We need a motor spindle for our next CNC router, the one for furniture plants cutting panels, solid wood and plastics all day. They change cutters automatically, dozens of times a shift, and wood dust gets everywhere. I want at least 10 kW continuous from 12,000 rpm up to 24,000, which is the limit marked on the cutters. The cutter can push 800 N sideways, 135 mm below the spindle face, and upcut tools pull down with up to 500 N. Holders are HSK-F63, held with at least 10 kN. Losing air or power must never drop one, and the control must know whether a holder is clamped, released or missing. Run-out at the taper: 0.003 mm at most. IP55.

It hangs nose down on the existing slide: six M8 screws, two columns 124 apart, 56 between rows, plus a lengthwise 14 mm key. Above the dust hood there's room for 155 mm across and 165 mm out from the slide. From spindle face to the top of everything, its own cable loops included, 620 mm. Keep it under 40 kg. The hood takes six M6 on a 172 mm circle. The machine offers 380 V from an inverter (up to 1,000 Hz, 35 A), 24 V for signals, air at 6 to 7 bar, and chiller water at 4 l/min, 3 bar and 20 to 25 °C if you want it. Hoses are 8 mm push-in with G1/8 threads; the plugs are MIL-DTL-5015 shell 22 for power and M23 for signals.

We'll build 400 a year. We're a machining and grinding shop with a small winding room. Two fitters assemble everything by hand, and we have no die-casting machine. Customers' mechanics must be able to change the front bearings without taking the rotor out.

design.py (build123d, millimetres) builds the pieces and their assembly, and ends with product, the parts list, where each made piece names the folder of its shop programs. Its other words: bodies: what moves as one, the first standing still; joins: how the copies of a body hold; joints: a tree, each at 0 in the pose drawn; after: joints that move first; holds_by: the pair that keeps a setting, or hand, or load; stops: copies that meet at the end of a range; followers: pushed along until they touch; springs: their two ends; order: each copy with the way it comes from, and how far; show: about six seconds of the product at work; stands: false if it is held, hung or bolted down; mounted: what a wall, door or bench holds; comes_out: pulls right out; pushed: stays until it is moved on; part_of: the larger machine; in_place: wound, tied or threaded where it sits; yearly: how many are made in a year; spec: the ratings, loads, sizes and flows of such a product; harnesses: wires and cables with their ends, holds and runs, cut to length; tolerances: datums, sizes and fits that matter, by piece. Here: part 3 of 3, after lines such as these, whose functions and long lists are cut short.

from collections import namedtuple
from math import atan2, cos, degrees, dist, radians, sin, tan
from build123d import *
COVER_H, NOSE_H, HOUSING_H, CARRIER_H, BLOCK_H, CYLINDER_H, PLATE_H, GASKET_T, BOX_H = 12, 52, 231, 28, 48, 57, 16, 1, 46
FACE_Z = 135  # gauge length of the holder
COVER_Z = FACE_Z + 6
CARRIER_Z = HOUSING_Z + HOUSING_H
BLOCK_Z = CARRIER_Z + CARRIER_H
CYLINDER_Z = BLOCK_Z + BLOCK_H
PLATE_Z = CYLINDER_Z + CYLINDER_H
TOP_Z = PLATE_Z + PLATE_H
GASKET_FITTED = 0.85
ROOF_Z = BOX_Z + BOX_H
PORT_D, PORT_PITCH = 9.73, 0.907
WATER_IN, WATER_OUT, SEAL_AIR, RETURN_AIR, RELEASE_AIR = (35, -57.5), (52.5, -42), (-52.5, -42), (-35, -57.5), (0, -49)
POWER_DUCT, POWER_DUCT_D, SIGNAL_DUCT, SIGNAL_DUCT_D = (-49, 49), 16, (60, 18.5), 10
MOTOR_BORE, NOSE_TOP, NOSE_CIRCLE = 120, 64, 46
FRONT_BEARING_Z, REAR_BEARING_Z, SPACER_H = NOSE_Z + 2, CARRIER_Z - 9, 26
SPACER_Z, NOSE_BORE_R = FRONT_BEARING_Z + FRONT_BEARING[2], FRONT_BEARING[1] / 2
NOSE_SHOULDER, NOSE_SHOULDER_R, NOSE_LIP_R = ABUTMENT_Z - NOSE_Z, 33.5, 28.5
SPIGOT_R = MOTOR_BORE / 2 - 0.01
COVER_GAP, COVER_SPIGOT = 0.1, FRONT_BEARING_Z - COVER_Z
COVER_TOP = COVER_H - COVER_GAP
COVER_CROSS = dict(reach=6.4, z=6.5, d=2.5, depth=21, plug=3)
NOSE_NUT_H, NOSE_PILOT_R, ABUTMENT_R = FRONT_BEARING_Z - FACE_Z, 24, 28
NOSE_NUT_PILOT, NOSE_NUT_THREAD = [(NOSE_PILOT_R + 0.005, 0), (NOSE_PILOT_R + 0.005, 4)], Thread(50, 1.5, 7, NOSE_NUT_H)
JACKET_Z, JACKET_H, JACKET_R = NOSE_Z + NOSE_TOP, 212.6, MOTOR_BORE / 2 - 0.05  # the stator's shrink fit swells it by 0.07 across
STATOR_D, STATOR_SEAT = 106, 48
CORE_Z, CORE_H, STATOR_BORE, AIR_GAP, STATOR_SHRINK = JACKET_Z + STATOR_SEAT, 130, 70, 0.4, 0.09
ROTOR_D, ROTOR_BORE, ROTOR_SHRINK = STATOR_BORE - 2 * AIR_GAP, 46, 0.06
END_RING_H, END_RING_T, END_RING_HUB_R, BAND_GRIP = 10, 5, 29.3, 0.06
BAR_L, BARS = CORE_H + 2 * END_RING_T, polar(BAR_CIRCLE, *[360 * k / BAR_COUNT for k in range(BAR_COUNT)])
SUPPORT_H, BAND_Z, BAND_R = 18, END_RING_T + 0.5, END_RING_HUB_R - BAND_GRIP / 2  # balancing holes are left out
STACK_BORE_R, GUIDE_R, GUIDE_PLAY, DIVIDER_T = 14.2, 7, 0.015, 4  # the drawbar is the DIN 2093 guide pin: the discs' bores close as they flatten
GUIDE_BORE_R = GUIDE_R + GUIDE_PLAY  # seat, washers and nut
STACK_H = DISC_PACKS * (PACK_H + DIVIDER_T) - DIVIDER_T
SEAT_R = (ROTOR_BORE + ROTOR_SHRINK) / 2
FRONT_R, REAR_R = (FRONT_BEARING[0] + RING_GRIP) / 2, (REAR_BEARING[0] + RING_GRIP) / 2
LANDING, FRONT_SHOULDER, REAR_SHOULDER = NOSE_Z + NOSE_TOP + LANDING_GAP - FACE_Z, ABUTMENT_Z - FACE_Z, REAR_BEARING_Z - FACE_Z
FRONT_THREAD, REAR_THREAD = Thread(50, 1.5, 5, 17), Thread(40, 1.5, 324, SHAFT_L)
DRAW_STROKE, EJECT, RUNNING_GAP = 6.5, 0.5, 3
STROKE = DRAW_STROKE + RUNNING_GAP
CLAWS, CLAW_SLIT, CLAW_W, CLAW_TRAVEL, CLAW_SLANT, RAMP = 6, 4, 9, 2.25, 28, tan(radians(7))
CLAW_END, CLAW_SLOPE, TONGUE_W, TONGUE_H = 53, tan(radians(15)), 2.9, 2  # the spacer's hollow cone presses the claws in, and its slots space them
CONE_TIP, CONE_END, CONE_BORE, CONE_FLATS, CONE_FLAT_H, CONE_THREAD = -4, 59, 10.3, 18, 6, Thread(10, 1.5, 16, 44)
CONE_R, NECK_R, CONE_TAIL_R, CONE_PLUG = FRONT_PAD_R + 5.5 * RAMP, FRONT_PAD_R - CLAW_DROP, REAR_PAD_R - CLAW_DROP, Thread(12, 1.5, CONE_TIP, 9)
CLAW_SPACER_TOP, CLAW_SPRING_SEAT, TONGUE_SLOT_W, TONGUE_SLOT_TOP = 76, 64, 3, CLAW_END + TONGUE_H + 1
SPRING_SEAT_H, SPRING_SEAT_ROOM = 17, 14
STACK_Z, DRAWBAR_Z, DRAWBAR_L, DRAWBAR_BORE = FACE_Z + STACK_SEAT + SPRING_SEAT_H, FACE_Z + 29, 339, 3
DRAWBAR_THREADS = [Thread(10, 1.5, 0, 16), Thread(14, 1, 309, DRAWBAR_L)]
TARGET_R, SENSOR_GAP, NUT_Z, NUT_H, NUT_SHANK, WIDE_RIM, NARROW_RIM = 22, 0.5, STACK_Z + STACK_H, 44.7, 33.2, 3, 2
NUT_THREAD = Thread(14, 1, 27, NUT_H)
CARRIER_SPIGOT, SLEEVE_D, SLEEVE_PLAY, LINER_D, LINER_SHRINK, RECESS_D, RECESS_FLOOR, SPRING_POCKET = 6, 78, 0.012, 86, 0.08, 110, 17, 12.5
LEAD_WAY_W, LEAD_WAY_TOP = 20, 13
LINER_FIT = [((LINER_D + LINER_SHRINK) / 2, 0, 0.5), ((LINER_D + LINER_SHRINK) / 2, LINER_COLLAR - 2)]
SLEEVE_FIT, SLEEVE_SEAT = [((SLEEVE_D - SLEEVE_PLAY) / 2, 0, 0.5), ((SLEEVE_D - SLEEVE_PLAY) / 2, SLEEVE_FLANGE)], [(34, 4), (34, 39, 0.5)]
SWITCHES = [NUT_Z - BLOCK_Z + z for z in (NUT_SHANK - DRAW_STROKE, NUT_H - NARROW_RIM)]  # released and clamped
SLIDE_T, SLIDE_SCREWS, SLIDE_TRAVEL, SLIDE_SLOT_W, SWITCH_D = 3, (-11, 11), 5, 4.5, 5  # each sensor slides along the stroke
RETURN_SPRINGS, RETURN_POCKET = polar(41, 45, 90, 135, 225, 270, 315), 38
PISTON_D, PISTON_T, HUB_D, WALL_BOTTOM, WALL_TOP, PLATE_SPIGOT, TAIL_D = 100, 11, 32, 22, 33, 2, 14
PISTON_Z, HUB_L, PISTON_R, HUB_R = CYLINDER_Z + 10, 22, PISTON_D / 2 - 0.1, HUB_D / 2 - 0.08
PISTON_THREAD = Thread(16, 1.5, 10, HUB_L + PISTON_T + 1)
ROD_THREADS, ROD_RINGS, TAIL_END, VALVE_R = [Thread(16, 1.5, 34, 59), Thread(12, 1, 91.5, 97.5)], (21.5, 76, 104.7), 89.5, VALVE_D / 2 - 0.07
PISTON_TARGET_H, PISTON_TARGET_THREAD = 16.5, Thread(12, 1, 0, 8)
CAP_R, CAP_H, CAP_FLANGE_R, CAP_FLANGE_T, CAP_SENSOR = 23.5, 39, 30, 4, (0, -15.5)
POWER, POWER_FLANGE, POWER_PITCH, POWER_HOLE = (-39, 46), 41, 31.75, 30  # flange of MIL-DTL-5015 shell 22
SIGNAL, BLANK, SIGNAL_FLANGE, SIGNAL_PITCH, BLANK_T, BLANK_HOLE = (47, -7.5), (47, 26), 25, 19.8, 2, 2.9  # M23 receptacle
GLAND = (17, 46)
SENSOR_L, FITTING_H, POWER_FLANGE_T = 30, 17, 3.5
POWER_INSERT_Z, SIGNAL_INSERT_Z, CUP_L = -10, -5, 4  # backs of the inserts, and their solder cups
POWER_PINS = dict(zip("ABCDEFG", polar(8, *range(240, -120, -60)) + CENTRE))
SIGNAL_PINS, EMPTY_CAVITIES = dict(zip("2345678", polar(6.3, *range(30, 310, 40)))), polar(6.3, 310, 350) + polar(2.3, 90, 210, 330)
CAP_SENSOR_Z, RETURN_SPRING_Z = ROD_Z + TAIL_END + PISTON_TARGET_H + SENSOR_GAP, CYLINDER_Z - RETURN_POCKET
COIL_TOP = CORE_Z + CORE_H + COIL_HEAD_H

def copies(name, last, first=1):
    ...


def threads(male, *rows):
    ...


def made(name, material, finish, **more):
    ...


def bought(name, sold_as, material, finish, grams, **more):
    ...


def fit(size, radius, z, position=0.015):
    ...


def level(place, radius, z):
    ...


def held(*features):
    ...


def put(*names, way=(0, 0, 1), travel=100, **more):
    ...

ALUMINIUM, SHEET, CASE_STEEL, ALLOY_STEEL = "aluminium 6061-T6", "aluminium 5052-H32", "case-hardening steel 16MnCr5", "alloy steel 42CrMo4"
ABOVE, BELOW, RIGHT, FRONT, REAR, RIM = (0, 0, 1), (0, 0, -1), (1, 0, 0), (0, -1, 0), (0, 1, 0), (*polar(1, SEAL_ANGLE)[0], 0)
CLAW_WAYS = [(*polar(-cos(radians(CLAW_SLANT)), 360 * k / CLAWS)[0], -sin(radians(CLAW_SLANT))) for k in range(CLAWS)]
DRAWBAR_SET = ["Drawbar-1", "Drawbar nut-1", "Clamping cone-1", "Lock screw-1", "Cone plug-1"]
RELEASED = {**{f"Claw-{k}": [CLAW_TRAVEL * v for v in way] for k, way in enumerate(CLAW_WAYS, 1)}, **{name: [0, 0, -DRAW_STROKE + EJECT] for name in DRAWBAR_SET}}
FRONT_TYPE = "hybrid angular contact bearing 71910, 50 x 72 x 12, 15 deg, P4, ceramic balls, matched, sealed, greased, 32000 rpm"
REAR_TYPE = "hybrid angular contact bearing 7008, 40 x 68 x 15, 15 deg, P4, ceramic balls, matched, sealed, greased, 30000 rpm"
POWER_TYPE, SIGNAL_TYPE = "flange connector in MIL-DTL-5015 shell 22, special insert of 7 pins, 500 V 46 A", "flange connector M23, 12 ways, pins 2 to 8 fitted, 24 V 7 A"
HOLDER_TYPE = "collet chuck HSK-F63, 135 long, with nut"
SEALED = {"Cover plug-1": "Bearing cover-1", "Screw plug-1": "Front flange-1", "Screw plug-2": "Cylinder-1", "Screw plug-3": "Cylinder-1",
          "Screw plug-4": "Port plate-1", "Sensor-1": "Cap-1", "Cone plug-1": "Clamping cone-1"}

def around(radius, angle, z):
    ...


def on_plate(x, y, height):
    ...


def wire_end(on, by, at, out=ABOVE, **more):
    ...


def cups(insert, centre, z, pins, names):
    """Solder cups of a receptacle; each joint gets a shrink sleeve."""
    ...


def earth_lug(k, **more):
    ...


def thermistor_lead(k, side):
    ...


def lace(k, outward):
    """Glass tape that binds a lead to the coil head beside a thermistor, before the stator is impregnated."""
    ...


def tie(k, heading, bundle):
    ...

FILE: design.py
def plug_half(name, side, mates):
    """The half of a plug pair on the loom (side 1), or on a sensor's leads (side -1), where it goes on after threading."""
    poles, at, way = PLUG_PAIRS[name]
    return {"by": f"JST SM {poles}", "at": at, "out": [side * v for v in way], "row": ABOVE, "mates": f"{mates}.{name}",
            "after": WIRED_AFTER, "fitted_in_place": side < 0}


def sensor_cores(signal, first=1):
    """Core numbers and colours of IEC 60947-5-2, and the three poles that they go to."""
    cores = [("+24V", "1", "brown", SUPPLY_AMPS), ("0V", "3", "blue", IDLE_AMPS), (signal, "4", "black", OUTPUT_AMPS)]
    return [[net, core, str(pole), colour, amps] for pole, (net, core, colour, amps) in enumerate(cores, first)]


# Wiring: motor leads and earths keep to the left of the box, 24 V and thermistors to its neck and right leg
PHASE_AMPS, SUPPLY_AMPS, OUTPUT_AMPS, IDLE_AMPS, PTC_AMPS = 30, 0.11, 0.1, 0.01, 0.002
MOTOR_WIRE, PTC_WIRE, LOOM_WIRE = "6 mm2 PTFE flex 600 V", "AWG26 PTFE 600 V", "0.25 mm2"
LEAD_CIRCLE, LEAD_ANGLES, LACE_ANGLE, WIRED_AFTER = 46.5, (144, 138, 132), 15, "Earth screw-2"
POWER_CUPS = ("Power insert-1", POWER, ROOF_Z + GASKET_FITTED + POWER_INSERT_Z - CUP_L, POWER_PINS)
SIGNAL_CUPS = ("Signal insert-1", SIGNAL, ROOF_Z + SIGNAL_INSERT_Z - CUP_L, SIGNAL_PINS)
# No two plug pairs have the same number of poles, so none can be crossed; each hangs close to a tie, clear of the plate
PLUG_PAIRS = {"X1": (6, on_plate(38, 14, 11), REAR), "X2": (2, on_plate(47, 14, 6), REAR), "X3": (3, on_plate(16, 46, 7.5), RIGHT)}
# The stator's leads run unbroken in glass sleeving; the loop behind the tie lets the receptacle stand above the roof for soldering
MOTOR_LEADS = {
    "name": "Motor leads", "after": "Stator winding-1",
    "ends": {**{phase: wire_end("Stator winding-1", "lead", around(LEAD_CIRCLE, a, COIL_TOP)) for phase, a in zip("UVW", LEAD_ANGLES)},
             "core": wire_end("Stator core-1", "weld", around(51, 127, CORE_Z + CORE_H)),
             "lug": earth_lug(2, fitted_in_place=True), "power": cups(*POWER_CUPS, "ABC")},
    "holds": {"gather": {"at": around(56.5, 135, CARRIER_Z + 5), "along": around(1, 135, 1)}, "tie": tie(1, 250, 9.5)},
    "runs": [*[{"via": [phase, 24.5, "gather"], "cover": "white sleeve"} for phase in "UVW"], ["core", 47.5, "gather"],
             {"via": ["gather", 169, (*POWER_DUCT, BLOCK_Z), (*POWER_DUCT, PLATE_Z), "tie"], "cover": "white sleeve"},
             ["tie", 37, on_plate(-50, 18, 5), "lug"],
             ["tie", 96, on_plate(-57, 22, 12), on_plate(-46, 13, 14), on_plate(-27, 30, 16), on_plate(-30, 45, 18), "power"]],
    "wires": [*[[phase, f"{phase}.1", f"power.{pin}", f"{MOTOR_WIRE} {colour}", PHASE_AMPS]
                for phase, pin, colour in zip("UVW", "ABC", ("brown", "black", "grey"))],
              ["PE", "core.1", "lug.1", f"{MOTOR_WIRE} green-yellow"]]}
# The earth lead has more slack than the phases, and is the last to be pulled
EARTH_LEAD = {
    "name": "Earth lead", "after": "Earth screw-1", "ends": {"lug": earth_lug(1), "power": cups(*POWER_CUPS, "D")},
    "runs": [["lug", 135, on_plate(-63, 25, 3), on_plate(-54, 10, 4), on_plate(-40, 12, 7), on_plate(-20, 35, 12), on_plate(-21, 50, 17), "power"]],
    "wires": [["PE", "power.D", "lug.1", f"{MOTOR_WIRE} green-yellow"]]}
# The three thermistors are in series: two links on the coil head, and two leads up the signal duct
THERMISTOR_LINKS = [{
    "name": f"Thermistor link {k}", "after": "Thermistor-3", "ends": {"a": thermistor_lead(k, -1), "b": thermistor_lead(k + 1, 1)},
    "holds": {"lace": lace(k + 1, -1)}, "runs": [["a", 14, "lace", 14, "b"]],
    "wires": [[f"PTC link {k}", "a.1", "b.1", f"{PTC_WIRE} yellow", PTC_AMPS]]} for k in (1, 2)]
THERMISTOR_LEADS = {
    "name": "Thermistor leads", "after": "Thermistor-3",
    "ends": {"first": thermistor_lead(1, 1), "last": thermistor_lead(3, -1), "X2": plug_half("X2", -1, "Signal loom")},
    "holds": {**{f"lace{k}": lace(k, 1.5) for k in (1, 2, 3)}, "tie": tie(2, 270, 5.5)},
    "runs": [["first", 15, "lace1"], ["last", 16, "lace3", 25.5, "lace2", 25.5, "lace1"],
             {"via": ["lace1", 198, (50, 5, COIL_TOP + 10), (*SIGNAL_DUCT, CARRIER_Z + LEAD_WAY_TOP),
                      *[(SIGNAL_DUCT[0] - 2, SIGNAL_DUCT[1] + 3, z) for z in (CYLINDER_Z - 20, CYLINDER_Z + 10, PLATE_Z)], "tie"], "cover": "white sleeve"},
             {"via": ["tie", 30, on_plate(53, -8, 6), "X2"], "cover": "twisted"}],
    "wires": [["PTC1", "first.1", "X2.1", f"{PTC_WIRE} black", PTC_AMPS], ["PTC2", "last.1", "X2.2", f"{PTC_WIRE} black", PTC_AMPS]]}
# The bow behind each drawbar sensor follows its slide when it is set
DRAWBAR_CABLES = {
    "name": "Drawbar sensor cables", "after": "Drawbar sensor nut-2",
    "ends": {**{f"S{k}": wire_end(f"Drawbar sensor-{k}", "lead", (TARGET_R + SENSOR_GAP + SENSOR_L, 0, BLOCK_Z + z), RIGHT)
                for k, z in enumerate(SWITCHES, 1)}, "X1": plug_half("X1", -1, "Signal loom")},
    "holds": {"duct": {"at": (*SIGNAL_DUCT, CYLINDER_Z + 10), "along": ABOVE}, "tie": tie(2, 270, 5.5)},
    "runs": [*[[sensor, length, (63, 9, BLOCK_Z + z + 5), "duct"] for sensor, length, z in zip(("S1", "S2"), (58, 43), SWITCHES)],
             ["duct", 80, (*SIGNAL_DUCT, PLATE_Z), "tie", 47, on_plate(49, -14, 9), "X1"]],
    "cables": [{"kind": "3x0.14 PUR cable", "d": 3, "from": sensor, "to": "X1", "cores": sensor_cores(signal, first)}
               for sensor, signal, first in (("S1", "RELEASED", 1), ("S2", "CLAMPED", 4))]}
# The piston sensor's cable arches over the cap into the gland, which grips its jacket
PISTON_CABLE = {
    "name": "Piston sensor cable", "after": "Sensor nut-1",
    "ends": {"S3": wire_end("Sensor-1", "lead", (*CAP_SENSOR, CAP_SENSOR_Z + SENSOR_L)),
             "strip": {"by": "strip", "at": on_plate(*GLAND, 29), "along": BELOW}, "X3": plug_half("X3", -1, "Signal loom")},
    "holds": {"gland": {"by": "Cable gland-1", "at": (*GLAND, ROOF_Z + 12), "along": BELOW, "after": "Cable gland-1"}},
    "runs": [["S3", 110, (2, 20, ROOF_Z + 49), "gland", 29.5, "strip", 51, on_plate(15, 46, 21), on_plate(5, 46, 19), on_plate(-5, 46, 14), "X3"]],
    "cables": [{"kind": "3x0.25 PUR cable", "d": 4, "from": "S3", "to": "strip", "cores": sensor_cores("PISTON BACK")}],
    "wires": [[net, f"strip.{pole}", f"X3.{pole}", f"{LOOM_WIRE} {colour}", amps] for net, _, pole, colour, amps in sensor_cores("PISTON BACK")]}
# The loom is made on the bench; two sleeved splices share out the supply, so that each contact takes one wire
SIGNAL_LOOM = {
    "name": "Signal loom", "after": WIRED_AFTER,
    "ends": {"X1": plug_half("X1", 1, "Drawbar sensor cables"), "X2": plug_half("X2", 1, "Thermistor leads"),
             "X3": plug_half("X3", 1, "Piston sensor cable"), "signal": cups(*SIGNAL_CUPS, SIGNAL_PINS),
             **{name: {"by": "splice", "at": on_plate(58, y, 20), "along": FRONT} for name, y in (("plus", 30), ("minus", 8))}},
    "holds": {"tie": tie(3, 0, 6)},
    "runs": [["X1", 25, "tie"], ["X2", 27, "tie"], ["X3", 17, "tie"],
             ["tie", 30, "plus", 22.5, "minus", 72, on_plate(52, -15, 20), on_plate(38, -9, 22), on_plate(41, 2, 25), "signal"]],
    "wires": [["+24V", "signal.2", "plus.1", f"{LOOM_WIRE} brown", 3 * SUPPLY_AMPS], ["0V", "signal.3", "minus.1", f"{LOOM_WIRE} blue", 3 * IDLE_AMPS],
              *[["+24V", "plus.1", pole, f"{LOOM_WIRE} brown", SUPPLY_AMPS] for pole in ("X1.1", "X1.4", "X3.1")],
              *[["0V", "minus.1", pole, f"{LOOM_WIRE} blue", IDLE_AMPS] for pole in ("X1.2", "X1.5", "X3.2")],
              ["RELEASED", "X1.3", "signal.4", f"{LOOM_WIRE} white", OUTPUT_AMPS], ["CLAMPED", "X1.6", "signal.5", f"{LOOM_WIRE} black", OUTPUT_AMPS],
              ["PISTON BACK", "X3.3", "signal.6", f"{LOOM_WIRE} grey", OUTPUT_AMPS],
              ["PTC1", "X2.1", "signal.7", f"{LOOM_WIRE} violet", PTC_AMPS], ["PTC2", "X2.2", "signal.8", f"{LOOM_WIRE} pink", PTC_AMPS]]}

product = {
    "name": "Water-cooled 12 kW router motor spindle with HSK-F63 tool change",
    "yearly": 400,
    "part_of": "CNC router",
    "stands": False,
    "mounted": ["Housing-1"],
    "spec": {
        "volts": 380, "watts": 12000, "rpm": 24000, "ip": 55, "size": [186, 148, None], "grams": 34800,
        "mates": [["Shaft-1", "HSK-F63 spindle", [0, 0, FACE_Z], BELOW], ["Port plate-1", "G1/8 port", [*WATER_IN, TOP_Z], ABOVE],
                  *[[name, "push-in 8"] for name in copies("Push-in fitting", 6)],
                  ["Housing-1", "six M8 screws on 124 x 56, key 14"], ["Power receptacle-1", "MIL-DTL-5015 plug, shell 22"], ["Signal receptacle-1", "signal plug M23"]],
        # 6 bar on 14750 mm2, less seal friction, against 4790 N of disc springs, 760 N of return springs and the knock-out;
        # at friction 0.1 the wedges make 11 kN of 3600 N
        "work": [{"drive": "release", "by": "fluid", "out": "drawbar", "travel": DRAW_STROKE, "newtons": 5400, "rated": 8500}],
        "loads": [{"joint": "spindle", "newton_metres": 12.7}, {"on": "Shaft-1", "newtons": 1000, "way": RIGHT, "at": [0, 0, FACE_Z]},
                  {"in": "Cylinder-1", "bar": 7}],
        "flows": [{"of": "water", "bar": 3, "in": [*WATER_IN, TOP_Z + 10], "out": [*WATER_OUT, TOP_Z + 10], "bore": 5},
                  {"of": "air", "bar": 1, "in": [*SEAL_AIR, TOP_Z + 10], "out": [32.5, 0, COVER_Z + COVER_CROSS["z"]], "bore": 2},  # seal air
                  {"of": "air", "bar": 4, "in": [0, 0, TOP_Z + CAP_H + 10], "out": [14.5, 0, FACE_Z + 5], "bore": 1.5,
                   "open": {"release": STROKE}, "shut": {"release": 0}}],  # taper cleaning, through four jets
    },
    "tolerances": {
        "Housing": held(fit("H7", MOTOR_BORE / 2, HOUSING_H / 2, 0.025), level(0.05, 65, HOUSING_H)),
        "Cooling jacket": held(fit("H6", STATOR_D / 2, STATOR_SEAT + CORE_H / 2, 0.025), fit("h7", JACKET_R, 11, 0.05), level(0.1, 56, JACKET_H)),
        "Stator core": held(fit("h6", (STATOR_D + STATOR_SHRINK) / 2, CORE_H / 2)),
        "Rotor core": held(fit("H6", ROTOR_BORE / 2, CORE_H / 2)),
        "End ring": held(fit("h7", END_RING_HUB_R, 7, 0.025)),
        "Support ring": held(fit("H7", ROTOR_BORE / 2, 14, 0.025), fit("H6", BAND_R, 8, 0.025)),
        "Front flange": held(fit("H5", NOSE_BORE_R, 25), fit("h5", SPIGOT_R, NOSE_H + 6), level(0.02, 40, 0),
                             level(0.01, 35, NOSE_SHOULDER), level(0.01, 31, NOSE_TOP)),
        "Bearing cover": held(fit("h7", NOSE_BORE_R - 0.02, 13, 0.025), level(0.01, 34.5, COVER_SPIGOT), level(0.01, 40, COVER_TOP)),
        # The taper is ground to the DIN 69893 gauge, 37.998 within 0.002; taper, face, bearing seats and shoulders run true within 0.002
        "Shaft": held(fit([-0.004, 0.004], FRONT_R, 40), fit([-0.004, 0.004], REAR_R, 305),
                      fit("h5", SEAT_R, 200), fit("h5", NOSE_PILOT_R, 2), fit("H6", 13, 70), fit("H6", STACK_BORE_R, 200),
                      level(0.01, 27, FRONT_SHOULDER), level(0.01, 30, LANDING), level(0.02, 21.5, REAR_SHOULDER)),
        "Nose nut": held(fit("H5", NOSE_NUT_PILOT[0][0], 2), level(0.01, 27, NOSE_NUT_H)),
        "Inner spacer": held(fit("H6", 25.02, SPACER_H / 2), level(0.004, 27, SPACER_H)),
        "Outer spacer": held(fit("h6", NOSE_BORE_R - 0.03, SPACER_H / 2), level(0.004, 34, SPACER_H)),
        "Bearing carrier": held(fit("h6", SPIGOT_R, -CARRIER_SPIGOT / 2, 0.035), fit("H6", LINER_D / 2, 5, 0.035), level(0.05, 58, CARRIER_H),
                                level(0.05, 52, -CARRIER_SPIGOT)),
        "Carrier liner": held(fit("h5", LINER_FIT[0][0], 15), fit([0, 0.008], SLEEVE_D / 2, 15)),
        "Bearing sleeve": held(fit([-0.008, 0], SLEEVE_FIT[0][0], 15), fit("H5", 34, 20), level(0.01, 32.5, 4)),
        # The claw shoulder and the claws' hooks are gauged to 0.02 along the axis, pads and ramps to 0.01 across
        "Claw": held(), "Clamping cone": held(),
        "Claw spacer": held(fit("h7", 12.97, 70, 0.025)),
        "Drawbar": held(fit("h5", GUIDE_R, 200), fit("h8", 5.1, 40), level(0.05, 4, DRAWBAR_L)),
        "Spring seat": held(fit("h7", STACK_BORE_R - GUIDE_PLAY, 8, 0.025), fit("H7", GUIDE_BORE_R, SPRING_SEAT_H - 1, 0.025)),
        "Drawbar nut": held(fit("h7", STACK_BORE_R - GUIDE_PLAY, 15, 0.025), fit("H7", GUIDE_BORE_R, 15, 0.025)),
        "Sensor block": held(level(0.05, 55, BLOCK_H)),
        "Cylinder": held(fit("H8", PISTON_D / 2, 10, 0.05), fit("H8", PISTON_D / 2, 45, 0.05), level(0.05, 60, CYLINDER_H)),
    },
    "pieces": {
        **made("Housing", ALUMINIUM, "#4c4b47 anodised aluminium"),
        **made("Cooling jacket", ALUMINIUM, "anodised aluminium"),
        **made("Stator core", "electrical steel NO20", "steel"),
        **made("Stator winding", "copper winding", "copper"),
        **made("Front flange", ALLOY_STEEL, "#6b5048 blackened steel"),
        **made("Bearing cover", ALLOY_STEEL, "#6b5048 blackened steel"),
        **made("Shaft", CASE_STEEL, "ground steel", threads=threads(True, FRONT_THREAD, REAR_THREAD)),
        **made("Nose nut", ALLOY_STEEL, "ground steel", threads=threads(False, NOSE_NUT_THREAD)),
        **made("Inner spacer", "bearing steel 100Cr6", "ground steel"),
        **made("Outer spacer", "bearing steel 100Cr6", "ground steel"),
        **made("Rotor core", "electrical steel M270-35A", "steel"),
        **made("Rotor bar", "copper ETP", "copper"),
        **made("End ring", "copper CuCr1Zr", "copper"),
        **made("Support ring", ALLOY_STEEL, "blackened steel"),
        **made("Bearing carrier", ALUMINIUM, "aluminium"),
        **made("Carrier liner", "bearing steel 100Cr6", "ground steel"),
        **made("Bearing sleeve", CASE_STEEL, "ground steel"),
        **made("Claw spacer", ALLOY_STEEL, "steel"),
        **made("Claw", "tool steel S7", "steel"),
        **made("Clamping cone", CASE_STEEL, "ground steel", threads=threads(False, CONE_THREAD, CONE_PLUG)),
        **made("Drawbar", ALLOY_STEEL, "ground steel", threads=threads(True, *DRAWBAR_THREADS)),
        **made("Spring seat", ALLOY_STEEL, "blackened steel"),
        **made("Drawbar nut", ALLOY_STEEL, "blackened steel", threads=threads(False, NUT_THREAD)),
        **made("Sensor block", ALUMINIUM, "aluminium"),
        **made("Sensor slide", SHEET, "aluminium"),
        **made("Cover gasket", "foam", "black rubber"),  # closed-cell EPDM
        **made("Side cover", SHEET, "aluminium"),
        **made("Cylinder", ALUMINIUM, "#5f605c anodised aluminium"),
        **made("Rating plate", SHEET, "aluminium"),
        **made("Piston rod", ALLOY_STEEL, "blackened steel", threads=threads(True, *ROD_THREADS)),
        **made("Lower piston", ALUMINIUM, "anodised aluminium"),
        **made("Upper piston", ALUMINIUM, "anodised aluminium", threads=threads(False, PISTON_THREAD)),
        **made("Piston target", ALLOY_STEEL, "blackened steel", threads=threads(False, PISTON_TARGET_THREAD)),
        **made("Port plate", ALUMINIUM, "aluminium"),
        **made("Cap", ALUMINIUM, "aluminium"),
        **made("Box gasket", "rubber NBR", "black rubber"),
        **made("Terminal box", ALUMINIUM, "aluminium"),
        **made("Receptacle gasket", "rubber NBR", "black rubber"),
        **made("Blanking plate", SHEET, "aluminium"),
        **bought("Front bearing outer ring", FRONT_TYPE, "bearing steel 100Cr6", "ground steel", 64),
        **bought("Front bearing inner ring", FRONT_TYPE, "bearing steel 100Cr6", "ground steel", 56),
        **bought("Rear bearing outer ring", REAR_TYPE, "bearing steel 100Cr6", "ground steel", 86),
        **bought("Rear bearing inner ring", REAR_TYPE, "bearing steel 100Cr6", "ground steel", 85),
        **bought("Rear lock nut", "precision lock nut M40 x 1.5, 58 x 14, radial screws", ALLOY_STEEL, "blackened steel", 143, threads=threads(False, (40, 1.5, 0, 14))),
        **bought("Disc spring stack", "disc spring stack DIN 2093 A, 28 x 14.2 x 1.5, 60 nested pairs, shot-peened, ground bores, "
                 "with 2 guide washers, free length 227, 3600 N fitted", "spring steel", "blackened steel", 675),
        **bought("Preload spring", "compression spring, wire 1.3, outside 7.55, free length 25, 14.9 N/mm, ground ends", "spring steel", "steel", 2),
        **bought("Claw spring", "compression spring, wire 2, outside 20, free length 27, 9.3 N/mm, ground ends", "spring steel", "steel", 7),
        **bought("Return spring", "compression spring, wire 1.8, outside 13.8, free length 69.5, 4.1 N/mm, ground ends", "spring steel", "steel", 13),
        **bought("Stator key", "parallel key DIN 6885 B, 2 x 2 x 20", "steel C45", "steel", 0.6),
        **bought("Thermistor", "PTC winding thermistor 150 C, DIN 44081", "ceramic", "black plastic", 0.1),
        **bought("Drawbar sensor", "inductive sensor M5 x 30, flush, 1.5 mm, PNP 24 V, with cable", "stainless steel 303", "steel", 4,
                 threads=threads(True, (SWITCH_D, 0.5, 0, SENSOR_L))),
        **bought("Sensor", "inductive sensor M8 x 30, flush, 1.5 mm, PNP 24 V, face tight to 10 bar, with cable", "brass", "nickel", 10,
                 threads=threads(True, (8, 1, 0, SENSOR_L))),
        **bought("Push-in fitting", "all-metal push-in fitting G1/8 with seal, 8 mm tube, 16 bar", "brass", "nickel", 13, threads=threads(True, (PORT_D, PORT_PITCH, 0, -6))),
        **bought("Breather", "sintered breather vent M5", "brass", "brass", 2, threads=threads(True, (5, 0.8, 0, -4))),
        **bought("Cable gland", "brass cable gland M12 x 1.5, long thread, for 4 mm cable, IP68", "brass", "nickel", 15, threads=threads(True, (12, 1.5, 0, -12))),
        **bought("Power receptacle", POWER_TYPE, "aluminium", "#8a7743 paint", 35),
        **bought("Power insert", POWER_TYPE, "PBT-GF30", "silver", 35),
        **bought("Signal receptacle", SIGNAL_TYPE, "brass", "nickel", 30),
        **bought("Signal insert", SIGNAL_TYPE, "PBT-GF30", "#dcc89a plastic", 8),
        **bought("Earth lug", "bare ring terminal 6 mm2, M5", "copper", "tin", 2.2),
        **bought("Tie anchor", "four-way cable tie anchor 17 x 8 x 5.5, M3, heat-stabilised nylon", "PA6", "white plastic", 0.4),
        **bought("Red plug", "protective plug 6 mm", "LDPE", "#e8402e plastic", 0.2),
        **bought("Lock screw", "hollow lock screw M10 x 10, key 4", "steel", "blackened steel", 5, threads=threads(True, (10, 1.5, 0, -10))),
        **bought("Cone plug", "screw plug DIN 906 M12 x 1.5", "steel", "blackened steel", 6, threads=threads(True, (12, 1.5, 0, -8))),
        **bought("Slotted screw", "slotted cheese head screw ISO 1207 M2.5 x 8", "steel", "zinc steel", 0.5, threads=threads(True, (2.5, 0.45, 0, -8))),
        **bought("Tool holder", HOLDER_TYPE, "steel", "polished steel", 1600, threads=threads(True, (48, 2, 8 - FACE_Z, 32 - FACE_Z))),
        **bought("Collet nut", HOLDER_TYPE, "steel", "polished steel", 240, threads=threads(False, (48, 2, 8, 28))),
        # The screws that hold the body together are set with medium thread lock
        **{name: {"bought": size, "finish": "blackened steel"} for name, size in {
            "Flange screw": "ISO4762 M6x25", "Cover screw": "ISO4762 M5x16", "Block screw": "ISO4762 M6x80", "Tie screw": "ISO4762 M5x80",
            "Cap screw": "ISO4762 M3x10", "Receptacle screw": "ISO4762 M3x10", "Box screw": "ISO4762 M3x50", "Slide screw": "ISO4762 M4x12"}.items()},
        **{name: {"bought": size} for name, size in {
            "Earth screw": "ISO4762 M5x10", "Spring washer": "DIN137 M5", "Side screw": "ISO10642 M3x6", "Cover plug": "ISO4026 M3x3",
            "Dowel pin": "ISO2338 4x12", "Seat washer": "ISO7089 M10", "Sensor nut": "ISO4035 M8x1", "Anchor screw": "ISO4762 M3x8",
            "Block dowel": "ISO2338 4x12", "Slide washer": "ISO7089 M4", "Drawbar sensor nut": "ISO4035 M5x0.5"}.items()},
        "Screw plug": {"bought": "ISO4026 M5x5", "material": "stainless steel A2"},
        **{f"{name} O-ring": {"bought": f"ORING {size}", "material": "rubber FKM"} for name, size in {
            "Jacket": "115x3", "Drawbar": "10x3", "Hub": "31.5x2.5", "Rod": "13x1.8", "Tail": "11x1.8", "Piston": "94.5x3",
            "Lid": "106x2", "Line": "7x1.5", "Cap": "42x1.5", "Receptacle": "20x1.5", "Valve": "5.5x1.5"}.items()},
    },
    "bodies": {
        "frame": ["Housing-1"],  # with the rear sleeve and its outer rings, which float a few tenths as the shaft warms
        "shaft": ["Shaft-1", "Nose nut-1", "Inner spacer-1", "Rear lock nut-1", "Rotor core-1",
                  *copies("Front bearing inner ring", 2), *copies("Rear bearing inner ring", 2), *copies("Rotor bar", len(BARS)),
                  *copies("End ring", 2), *copies("Support ring", 2), "Drawbar O-ring-1", "Seat washer-1", "Claw spring-1",
                  "Spring seat-1", "Disc spring stack-1"],
        "drawbar": DRAWBAR_SET,
        **{f"claw {k}": [f"Claw-{k}"] for k in range(1, CLAWS + 1)},
        "spacer": ["Claw spacer-1"],
        "piston": ["Piston rod-1", "Lower piston-1", "Upper piston-1", "Piston target-1", "Rod O-ring-1", "Tail O-ring-1", "Valve O-ring-1",
                   *copies("Piston O-ring", 2)],
        "tool": ["Tool holder-1", "Collet nut-1"],
    },
    "joins": [
        ["Stator core-1", "Cooling jacket-1", "press"],  # shrunk in
        ["Carrier liner-1", "Bearing carrier-1", "press"],  # shrunk in
        ["Stator key-1", "Stator core-1", "glue"], ["Stator winding-1", "Stator core-1", "glue"],
        *[[name, "Stator winding-1", "glue"] for name in copies("Thermistor", 3)],  # laced and impregnated
        *[[name, "Rotor core-1", "crimp"] for name in copies("Rotor bar", len(BARS))],  # swaged tight through the slits, drawn round
        *[[f"End ring-{k}", f"Support ring-{k}", "press"] for k in (1, 2)],
        *[[name, "Shaft-1", "press"] for name in ["Rotor core-1", *copies("Support ring", 2)]],  # shrunk on
        *[[name, "Shaft-1", "press"] for end in ("Front", "Rear") for name in copies(f"{end} bearing inner ring", 2)],
        # Screwed, with anaerobic thread lock or sealant
        ["Nose nut-1", "Shaft-1", "glue"], ["Drawbar nut-1", "Drawbar-1", "glue"],
        *[[name, "Piston rod-1", "glue"] for name in ("Upper piston-1", "Piston target-1")],
        *[[name, host, "glue"] for name, host in SEALED.items()],
        *[[name, ring, "braze"] for name in copies("Rotor bar", len(BARS)) for ring in copies("End ring", 2)],  # silver-brazed by induction
        ["Dowel pin-1", "Front flange-1", "press"], ["Dowel pin-2", "Bearing carrier-1", "press"],  # m6 in H7, and shut in
        *[[name, host, "press"] for name, host in zip(copies("Block dowel", 4), 2 * ["Bearing carrier-1"] + 2 * ["Sensor block-1"])],
        ["Rating plate-1", "Cylinder-1", "glue"], *[[name, "Housing-1", "press"] for name in copies("Red plug", 2)],  # plugs grip by barbs
    ],
    "joints": [
        # The shaft's drop onto the flange's lip during release is left out
        {"name": "spindle", "type": "hinge", "on": "frame", "moves": "shaft", "at": [0, 0, FRONT_BEARING_Z], "axis": ABOVE},
        # Air drives the pistons down; six springs lift them with 520 N or more, and return air speeds them
        {"name": "release", "type": "slide", "on": "frame", "moves": "piston", "at": [0, 0, PISTON_Z], "axis": BELOW, "range": [0, STROKE]},
        # From a clamped holder on; with none in, drawbar and claws go on by the overtravel
        {"name": "drawbar", "type": "slide", "on": "shaft", "moves": "drawbar", "at": [0, 0, STACK_Z], "axis": BELOW, "range": [0, DRAW_STROKE]},
        # The claws lie loose between cone, shoulder and spacer, and tilt a little as they slide
        *[{"name": f"claw {k}", "type": "slide", "on": "shaft", "moves": f"claw {k}", "at": [0, 0, FACE_Z + 45], "axis": way, "range": [0, CLAW_TRAVEL]}
          for k, way in enumerate(CLAW_WAYS, 1)],
        {"name": "spacer", "type": "slide", "on": "shaft", "moves": "spacer", "at": [0, 0, FACE_Z + CLAW_END], "axis": BELOW,
         "range": [0, CLAW_TRAVEL * (sin(radians(CLAW_SLANT)) + cos(radians(CLAW_SLANT)) * CLAW_SLOPE)]},
        {"name": "tool", "type": "slide", "on": "shaft", "moves": "tool", "at": [0, 0, FACE_Z], "axis": BELOW, "range": [0, 50],
         "after": {"release": STROKE}, "comes_out": True, "holds_by": "hand"},  # the claws hold it; once released, a hand or the changer's fork
    ],
    "stops": [{"joint": "release", "at": 0, "between": ["Upper piston-1", "Port plate-1"]},
              {"joint": "release", "at": STROKE, "between": ["Upper piston-1", "Cylinder-1"]},
              {"joint": "tool", "at": 0, "between": ["Tool holder-1", "Shaft-1"]}],
    "followers": [{"joint": "drawbar", "between": ["Drawbar-1", "Piston rod-1"], "toward": -1},
                  *[{"joint": f"claw {k}", "between": [f"Claw-{k}", "Clamping cone-1"], "toward": 1} for k in range(1, CLAWS + 1)],
                  {"joint": "spacer", "between": ["Claw spacer-1", "Claw-1"], "toward": 1},
                  {"joint": "tool", "between": ["Tool holder-1", "Clamping cone-1"], "pushed": True}],
    "springs": [{"copy": "Disc spring stack-1", "from": ["shaft", [0, 0, STACK_Z]], "to": ["drawbar", [0, 0, STACK_Z + STACK_H]]},
                {"copy": "Claw spring-1", "from": ["spacer", [0, 0, FACE_Z + CLAW_SPRING_SEAT]], "to": ["shaft", [0, 0, FACE_Z + 82]]},
                *[{"copy": f"Return spring-{k}", "from": ["frame", [*p, RETURN_SPRING_Z]], "to": ["piston", [*p, PISTON_Z]]}
                  for k, p in enumerate(RETURN_SPRINGS, 1)]],
    "harnesses": [MOTOR_LEADS, EARTH_LEAD, *THERMISTOR_LINKS, THERMISTOR_LEADS, DRAWBAR_CABLES, PISTON_CABLE, SIGNAL_LOOM],
    "order": [
        {"put": ["Housing-1"]},
        {"group": "stator", "steps": [
            {"put": ["Stator core-1"]}, {"put": ["Stator winding-1"], "in_place": "wound"}, put(*copies("Thermistor", 3)), put("Stator key-1", way=RIGHT),
            put("Cooling jacket-1", way=BELOW, travel=220), put(*copies("Jacket O-ring", 2), way=BELOW), put(*copies("Jacket O-ring", 4, 3))]},
        put("@stator", travel=240),
        {"group": "rotor", "steps": [
            {"put": ["Rotor core-1"]}, put(*copies("Rotor bar", len(BARS)), travel=160), put("End ring-1", way=BELOW), put("End ring-2")]},
        {"group": "shaft", "steps": [
            {"put": ["Shaft-1"]},
            *[put(name, travel=240) for name in ("Support ring-1", "@rotor", "Support ring-2")],  # trued and balanced before the bearings go on
            *[put(*names, way=BELOW) for names in (
                ["Front flange-1"], ["Front bearing outer ring-2", "Front bearing inner ring-2"], ["Inner spacer-1", "Outer spacer-1"],
                ["Front bearing outer ring-1", "Front bearing inner ring-1"])],
            put("Line O-ring-1", way=BELOW), put("Bearing cover-1", way=BELOW), put(*copies("Cover screw", 6), way=BELOW),
            put("Nose nut-1", way=BELOW), put("Cover plug-1", "Screw plug-1", way=RIM), put("Dowel pin-1", "Line O-ring-2")]},
        put("@shaft", way=BELOW, travel=290), put(*copies("Flange screw", 8), way=BELOW),
        {"group": "carrier", "steps": [{"put": ["Bearing carrier-1"]}, put("Carrier liner-1", *copies("Block dowel", 2))]},
        put(*copies("Line O-ring", 5, 3)), put("@carrier"), put("Dowel pin-2", *copies("Preload spring", 8)), put("Bearing sleeve-1"),
        *[put(f"Rear bearing outer ring-{k}", f"Rear bearing inner ring-{k}") for k in (1, 2)], put("Rear lock nut-1"),
        {"group": "spring pack", "steps": [
            {"put": ["Drawbar-1"]}, *[put(name, travel=290) for name in ("Spring seat-1", "Disc spring stack-1", "Drawbar nut-1")]]},
        put("@spring pack", travel=330),
        # The clamping set goes in and out through the nose; a fitter's sleeve holds the claws' tips until the cone is screwed on
        *[put(name, way=BELOW) for name in ("Drawbar O-ring-1", "Seat washer-1", "Claw spring-1", "Claw spacer-1")],
        *[{"put": [f"Claw-{k}"], "path": [[3.2 * v for v in way], (0, 0, -70)]} for k, way in enumerate(CLAW_WAYS, 1)],
        *[put(name, way=BELOW) for name in ("Clamping cone-1", "Lock screw-1", "Cone plug-1")],
        put(*copies("Line O-ring", 8, 6)), put("Sensor block-1"), put(*copies("Block screw", 4), *copies("Block dowel", 4, 3)),

        *[put(*copies(name, count), way=RIGHT) for name, count in (
            ("Sensor slide", 2), ("Slide washer", 4), ("Slide screw", 4), ("Drawbar sensor", 2), ("Drawbar sensor nut", 2))],
        put(*copies("Line O-ring", 11, 9), *copies("Return spring", 6)),
        {"group": "cylinder", "steps": [
            {"put": ["Piston rod-1"]}, put("Rod O-ring-1"), put("Lower piston-1"), put("Piston O-ring-1", way=BELOW),
            {"group": "barrel", "steps": [{"put": ["Cylinder-1"]}, put("Hub O-ring-1"), put("Screw plug-2", way=FRONT), put("Screw plug-3", way=RIGHT)]},
            put("@barrel", travel=120),
            {"group": "upper piston", "steps": [{"put": ["Upper piston-1"]}, put("Piston O-ring-2")]},
            put("@upper piston"), put("Tail O-ring-1"), put("Lid O-ring-1", *copies("Line O-ring", 15, 12)), put("Port plate-1"),
            put("Piston target-1"), put("Valve O-ring-1")]},
        put("@cylinder"), put(*copies("Tie screw", 8), "Screw plug-4", "Breather-1"),
        put("Cap O-ring-1"), put("Cap-1"), put(*copies("Cap screw", 8)), put("Sensor-1"), put("Sensor nut-1"),
        put(*copies("Push-in fitting", 6)), put(*copies("Tie anchor", 3)), put(*copies("Anchor screw", 3)),
        *[put(*copies(name, 2)) for name in ("Earth lug", "Spring washer", "Earth screw")],
        # The wiring is plugged and tied on the open plate. Its tails go up through the roof, and are soldered to the raised receptacles
        put("Box gasket-1"), put("Terminal box-1"),  # the gland rides loose on its cable until the box is screwed down
        put(*copies("Box screw", 8)), put("Receptacle gasket-1"), put("Power receptacle-1", "Power insert-1"), put(*copies("Receptacle screw", 4)),
        put(*copies("Receptacle O-ring", 2)), put("Signal receptacle-1", "Signal insert-1"), put("Blanking plate-1", "Cable gland-1"),
        put(*copies("Slotted screw", 8)), put("Receptacle O-ring-3"), put("Rating plate-1", *copies("Red plug", 2), way=FRONT),
        put("Tool holder-1", "Collet nut-1", way=BELOW, aside=RELEASED),
        put("Cover gasket-1", way=RIGHT), put("Side cover-1", way=RIGHT), put(*copies("Side screw", 4), way=RIGHT),  # once the sensors are set
    ],
    "show": [{"move": {"spindle": 1080}, "seconds": 2}, {"move": {"release": STROKE - EJECT}, "seconds": 0.5},
             {"move": {"release": STROKE, "tool": EJECT}, "seconds": 0.1}, {"move": {"tool": 50}, "seconds": 0.8},
             {"move": {"tool": EJECT}, "seconds": 0.8}, {"move": {"release": STROKE - EJECT, "tool": 0}, "seconds": 0.1},
             {"move": {"release": 0}, "seconds": 0.5}, {"move": {"spindle": 2160}, "seconds": 1.5}],
}
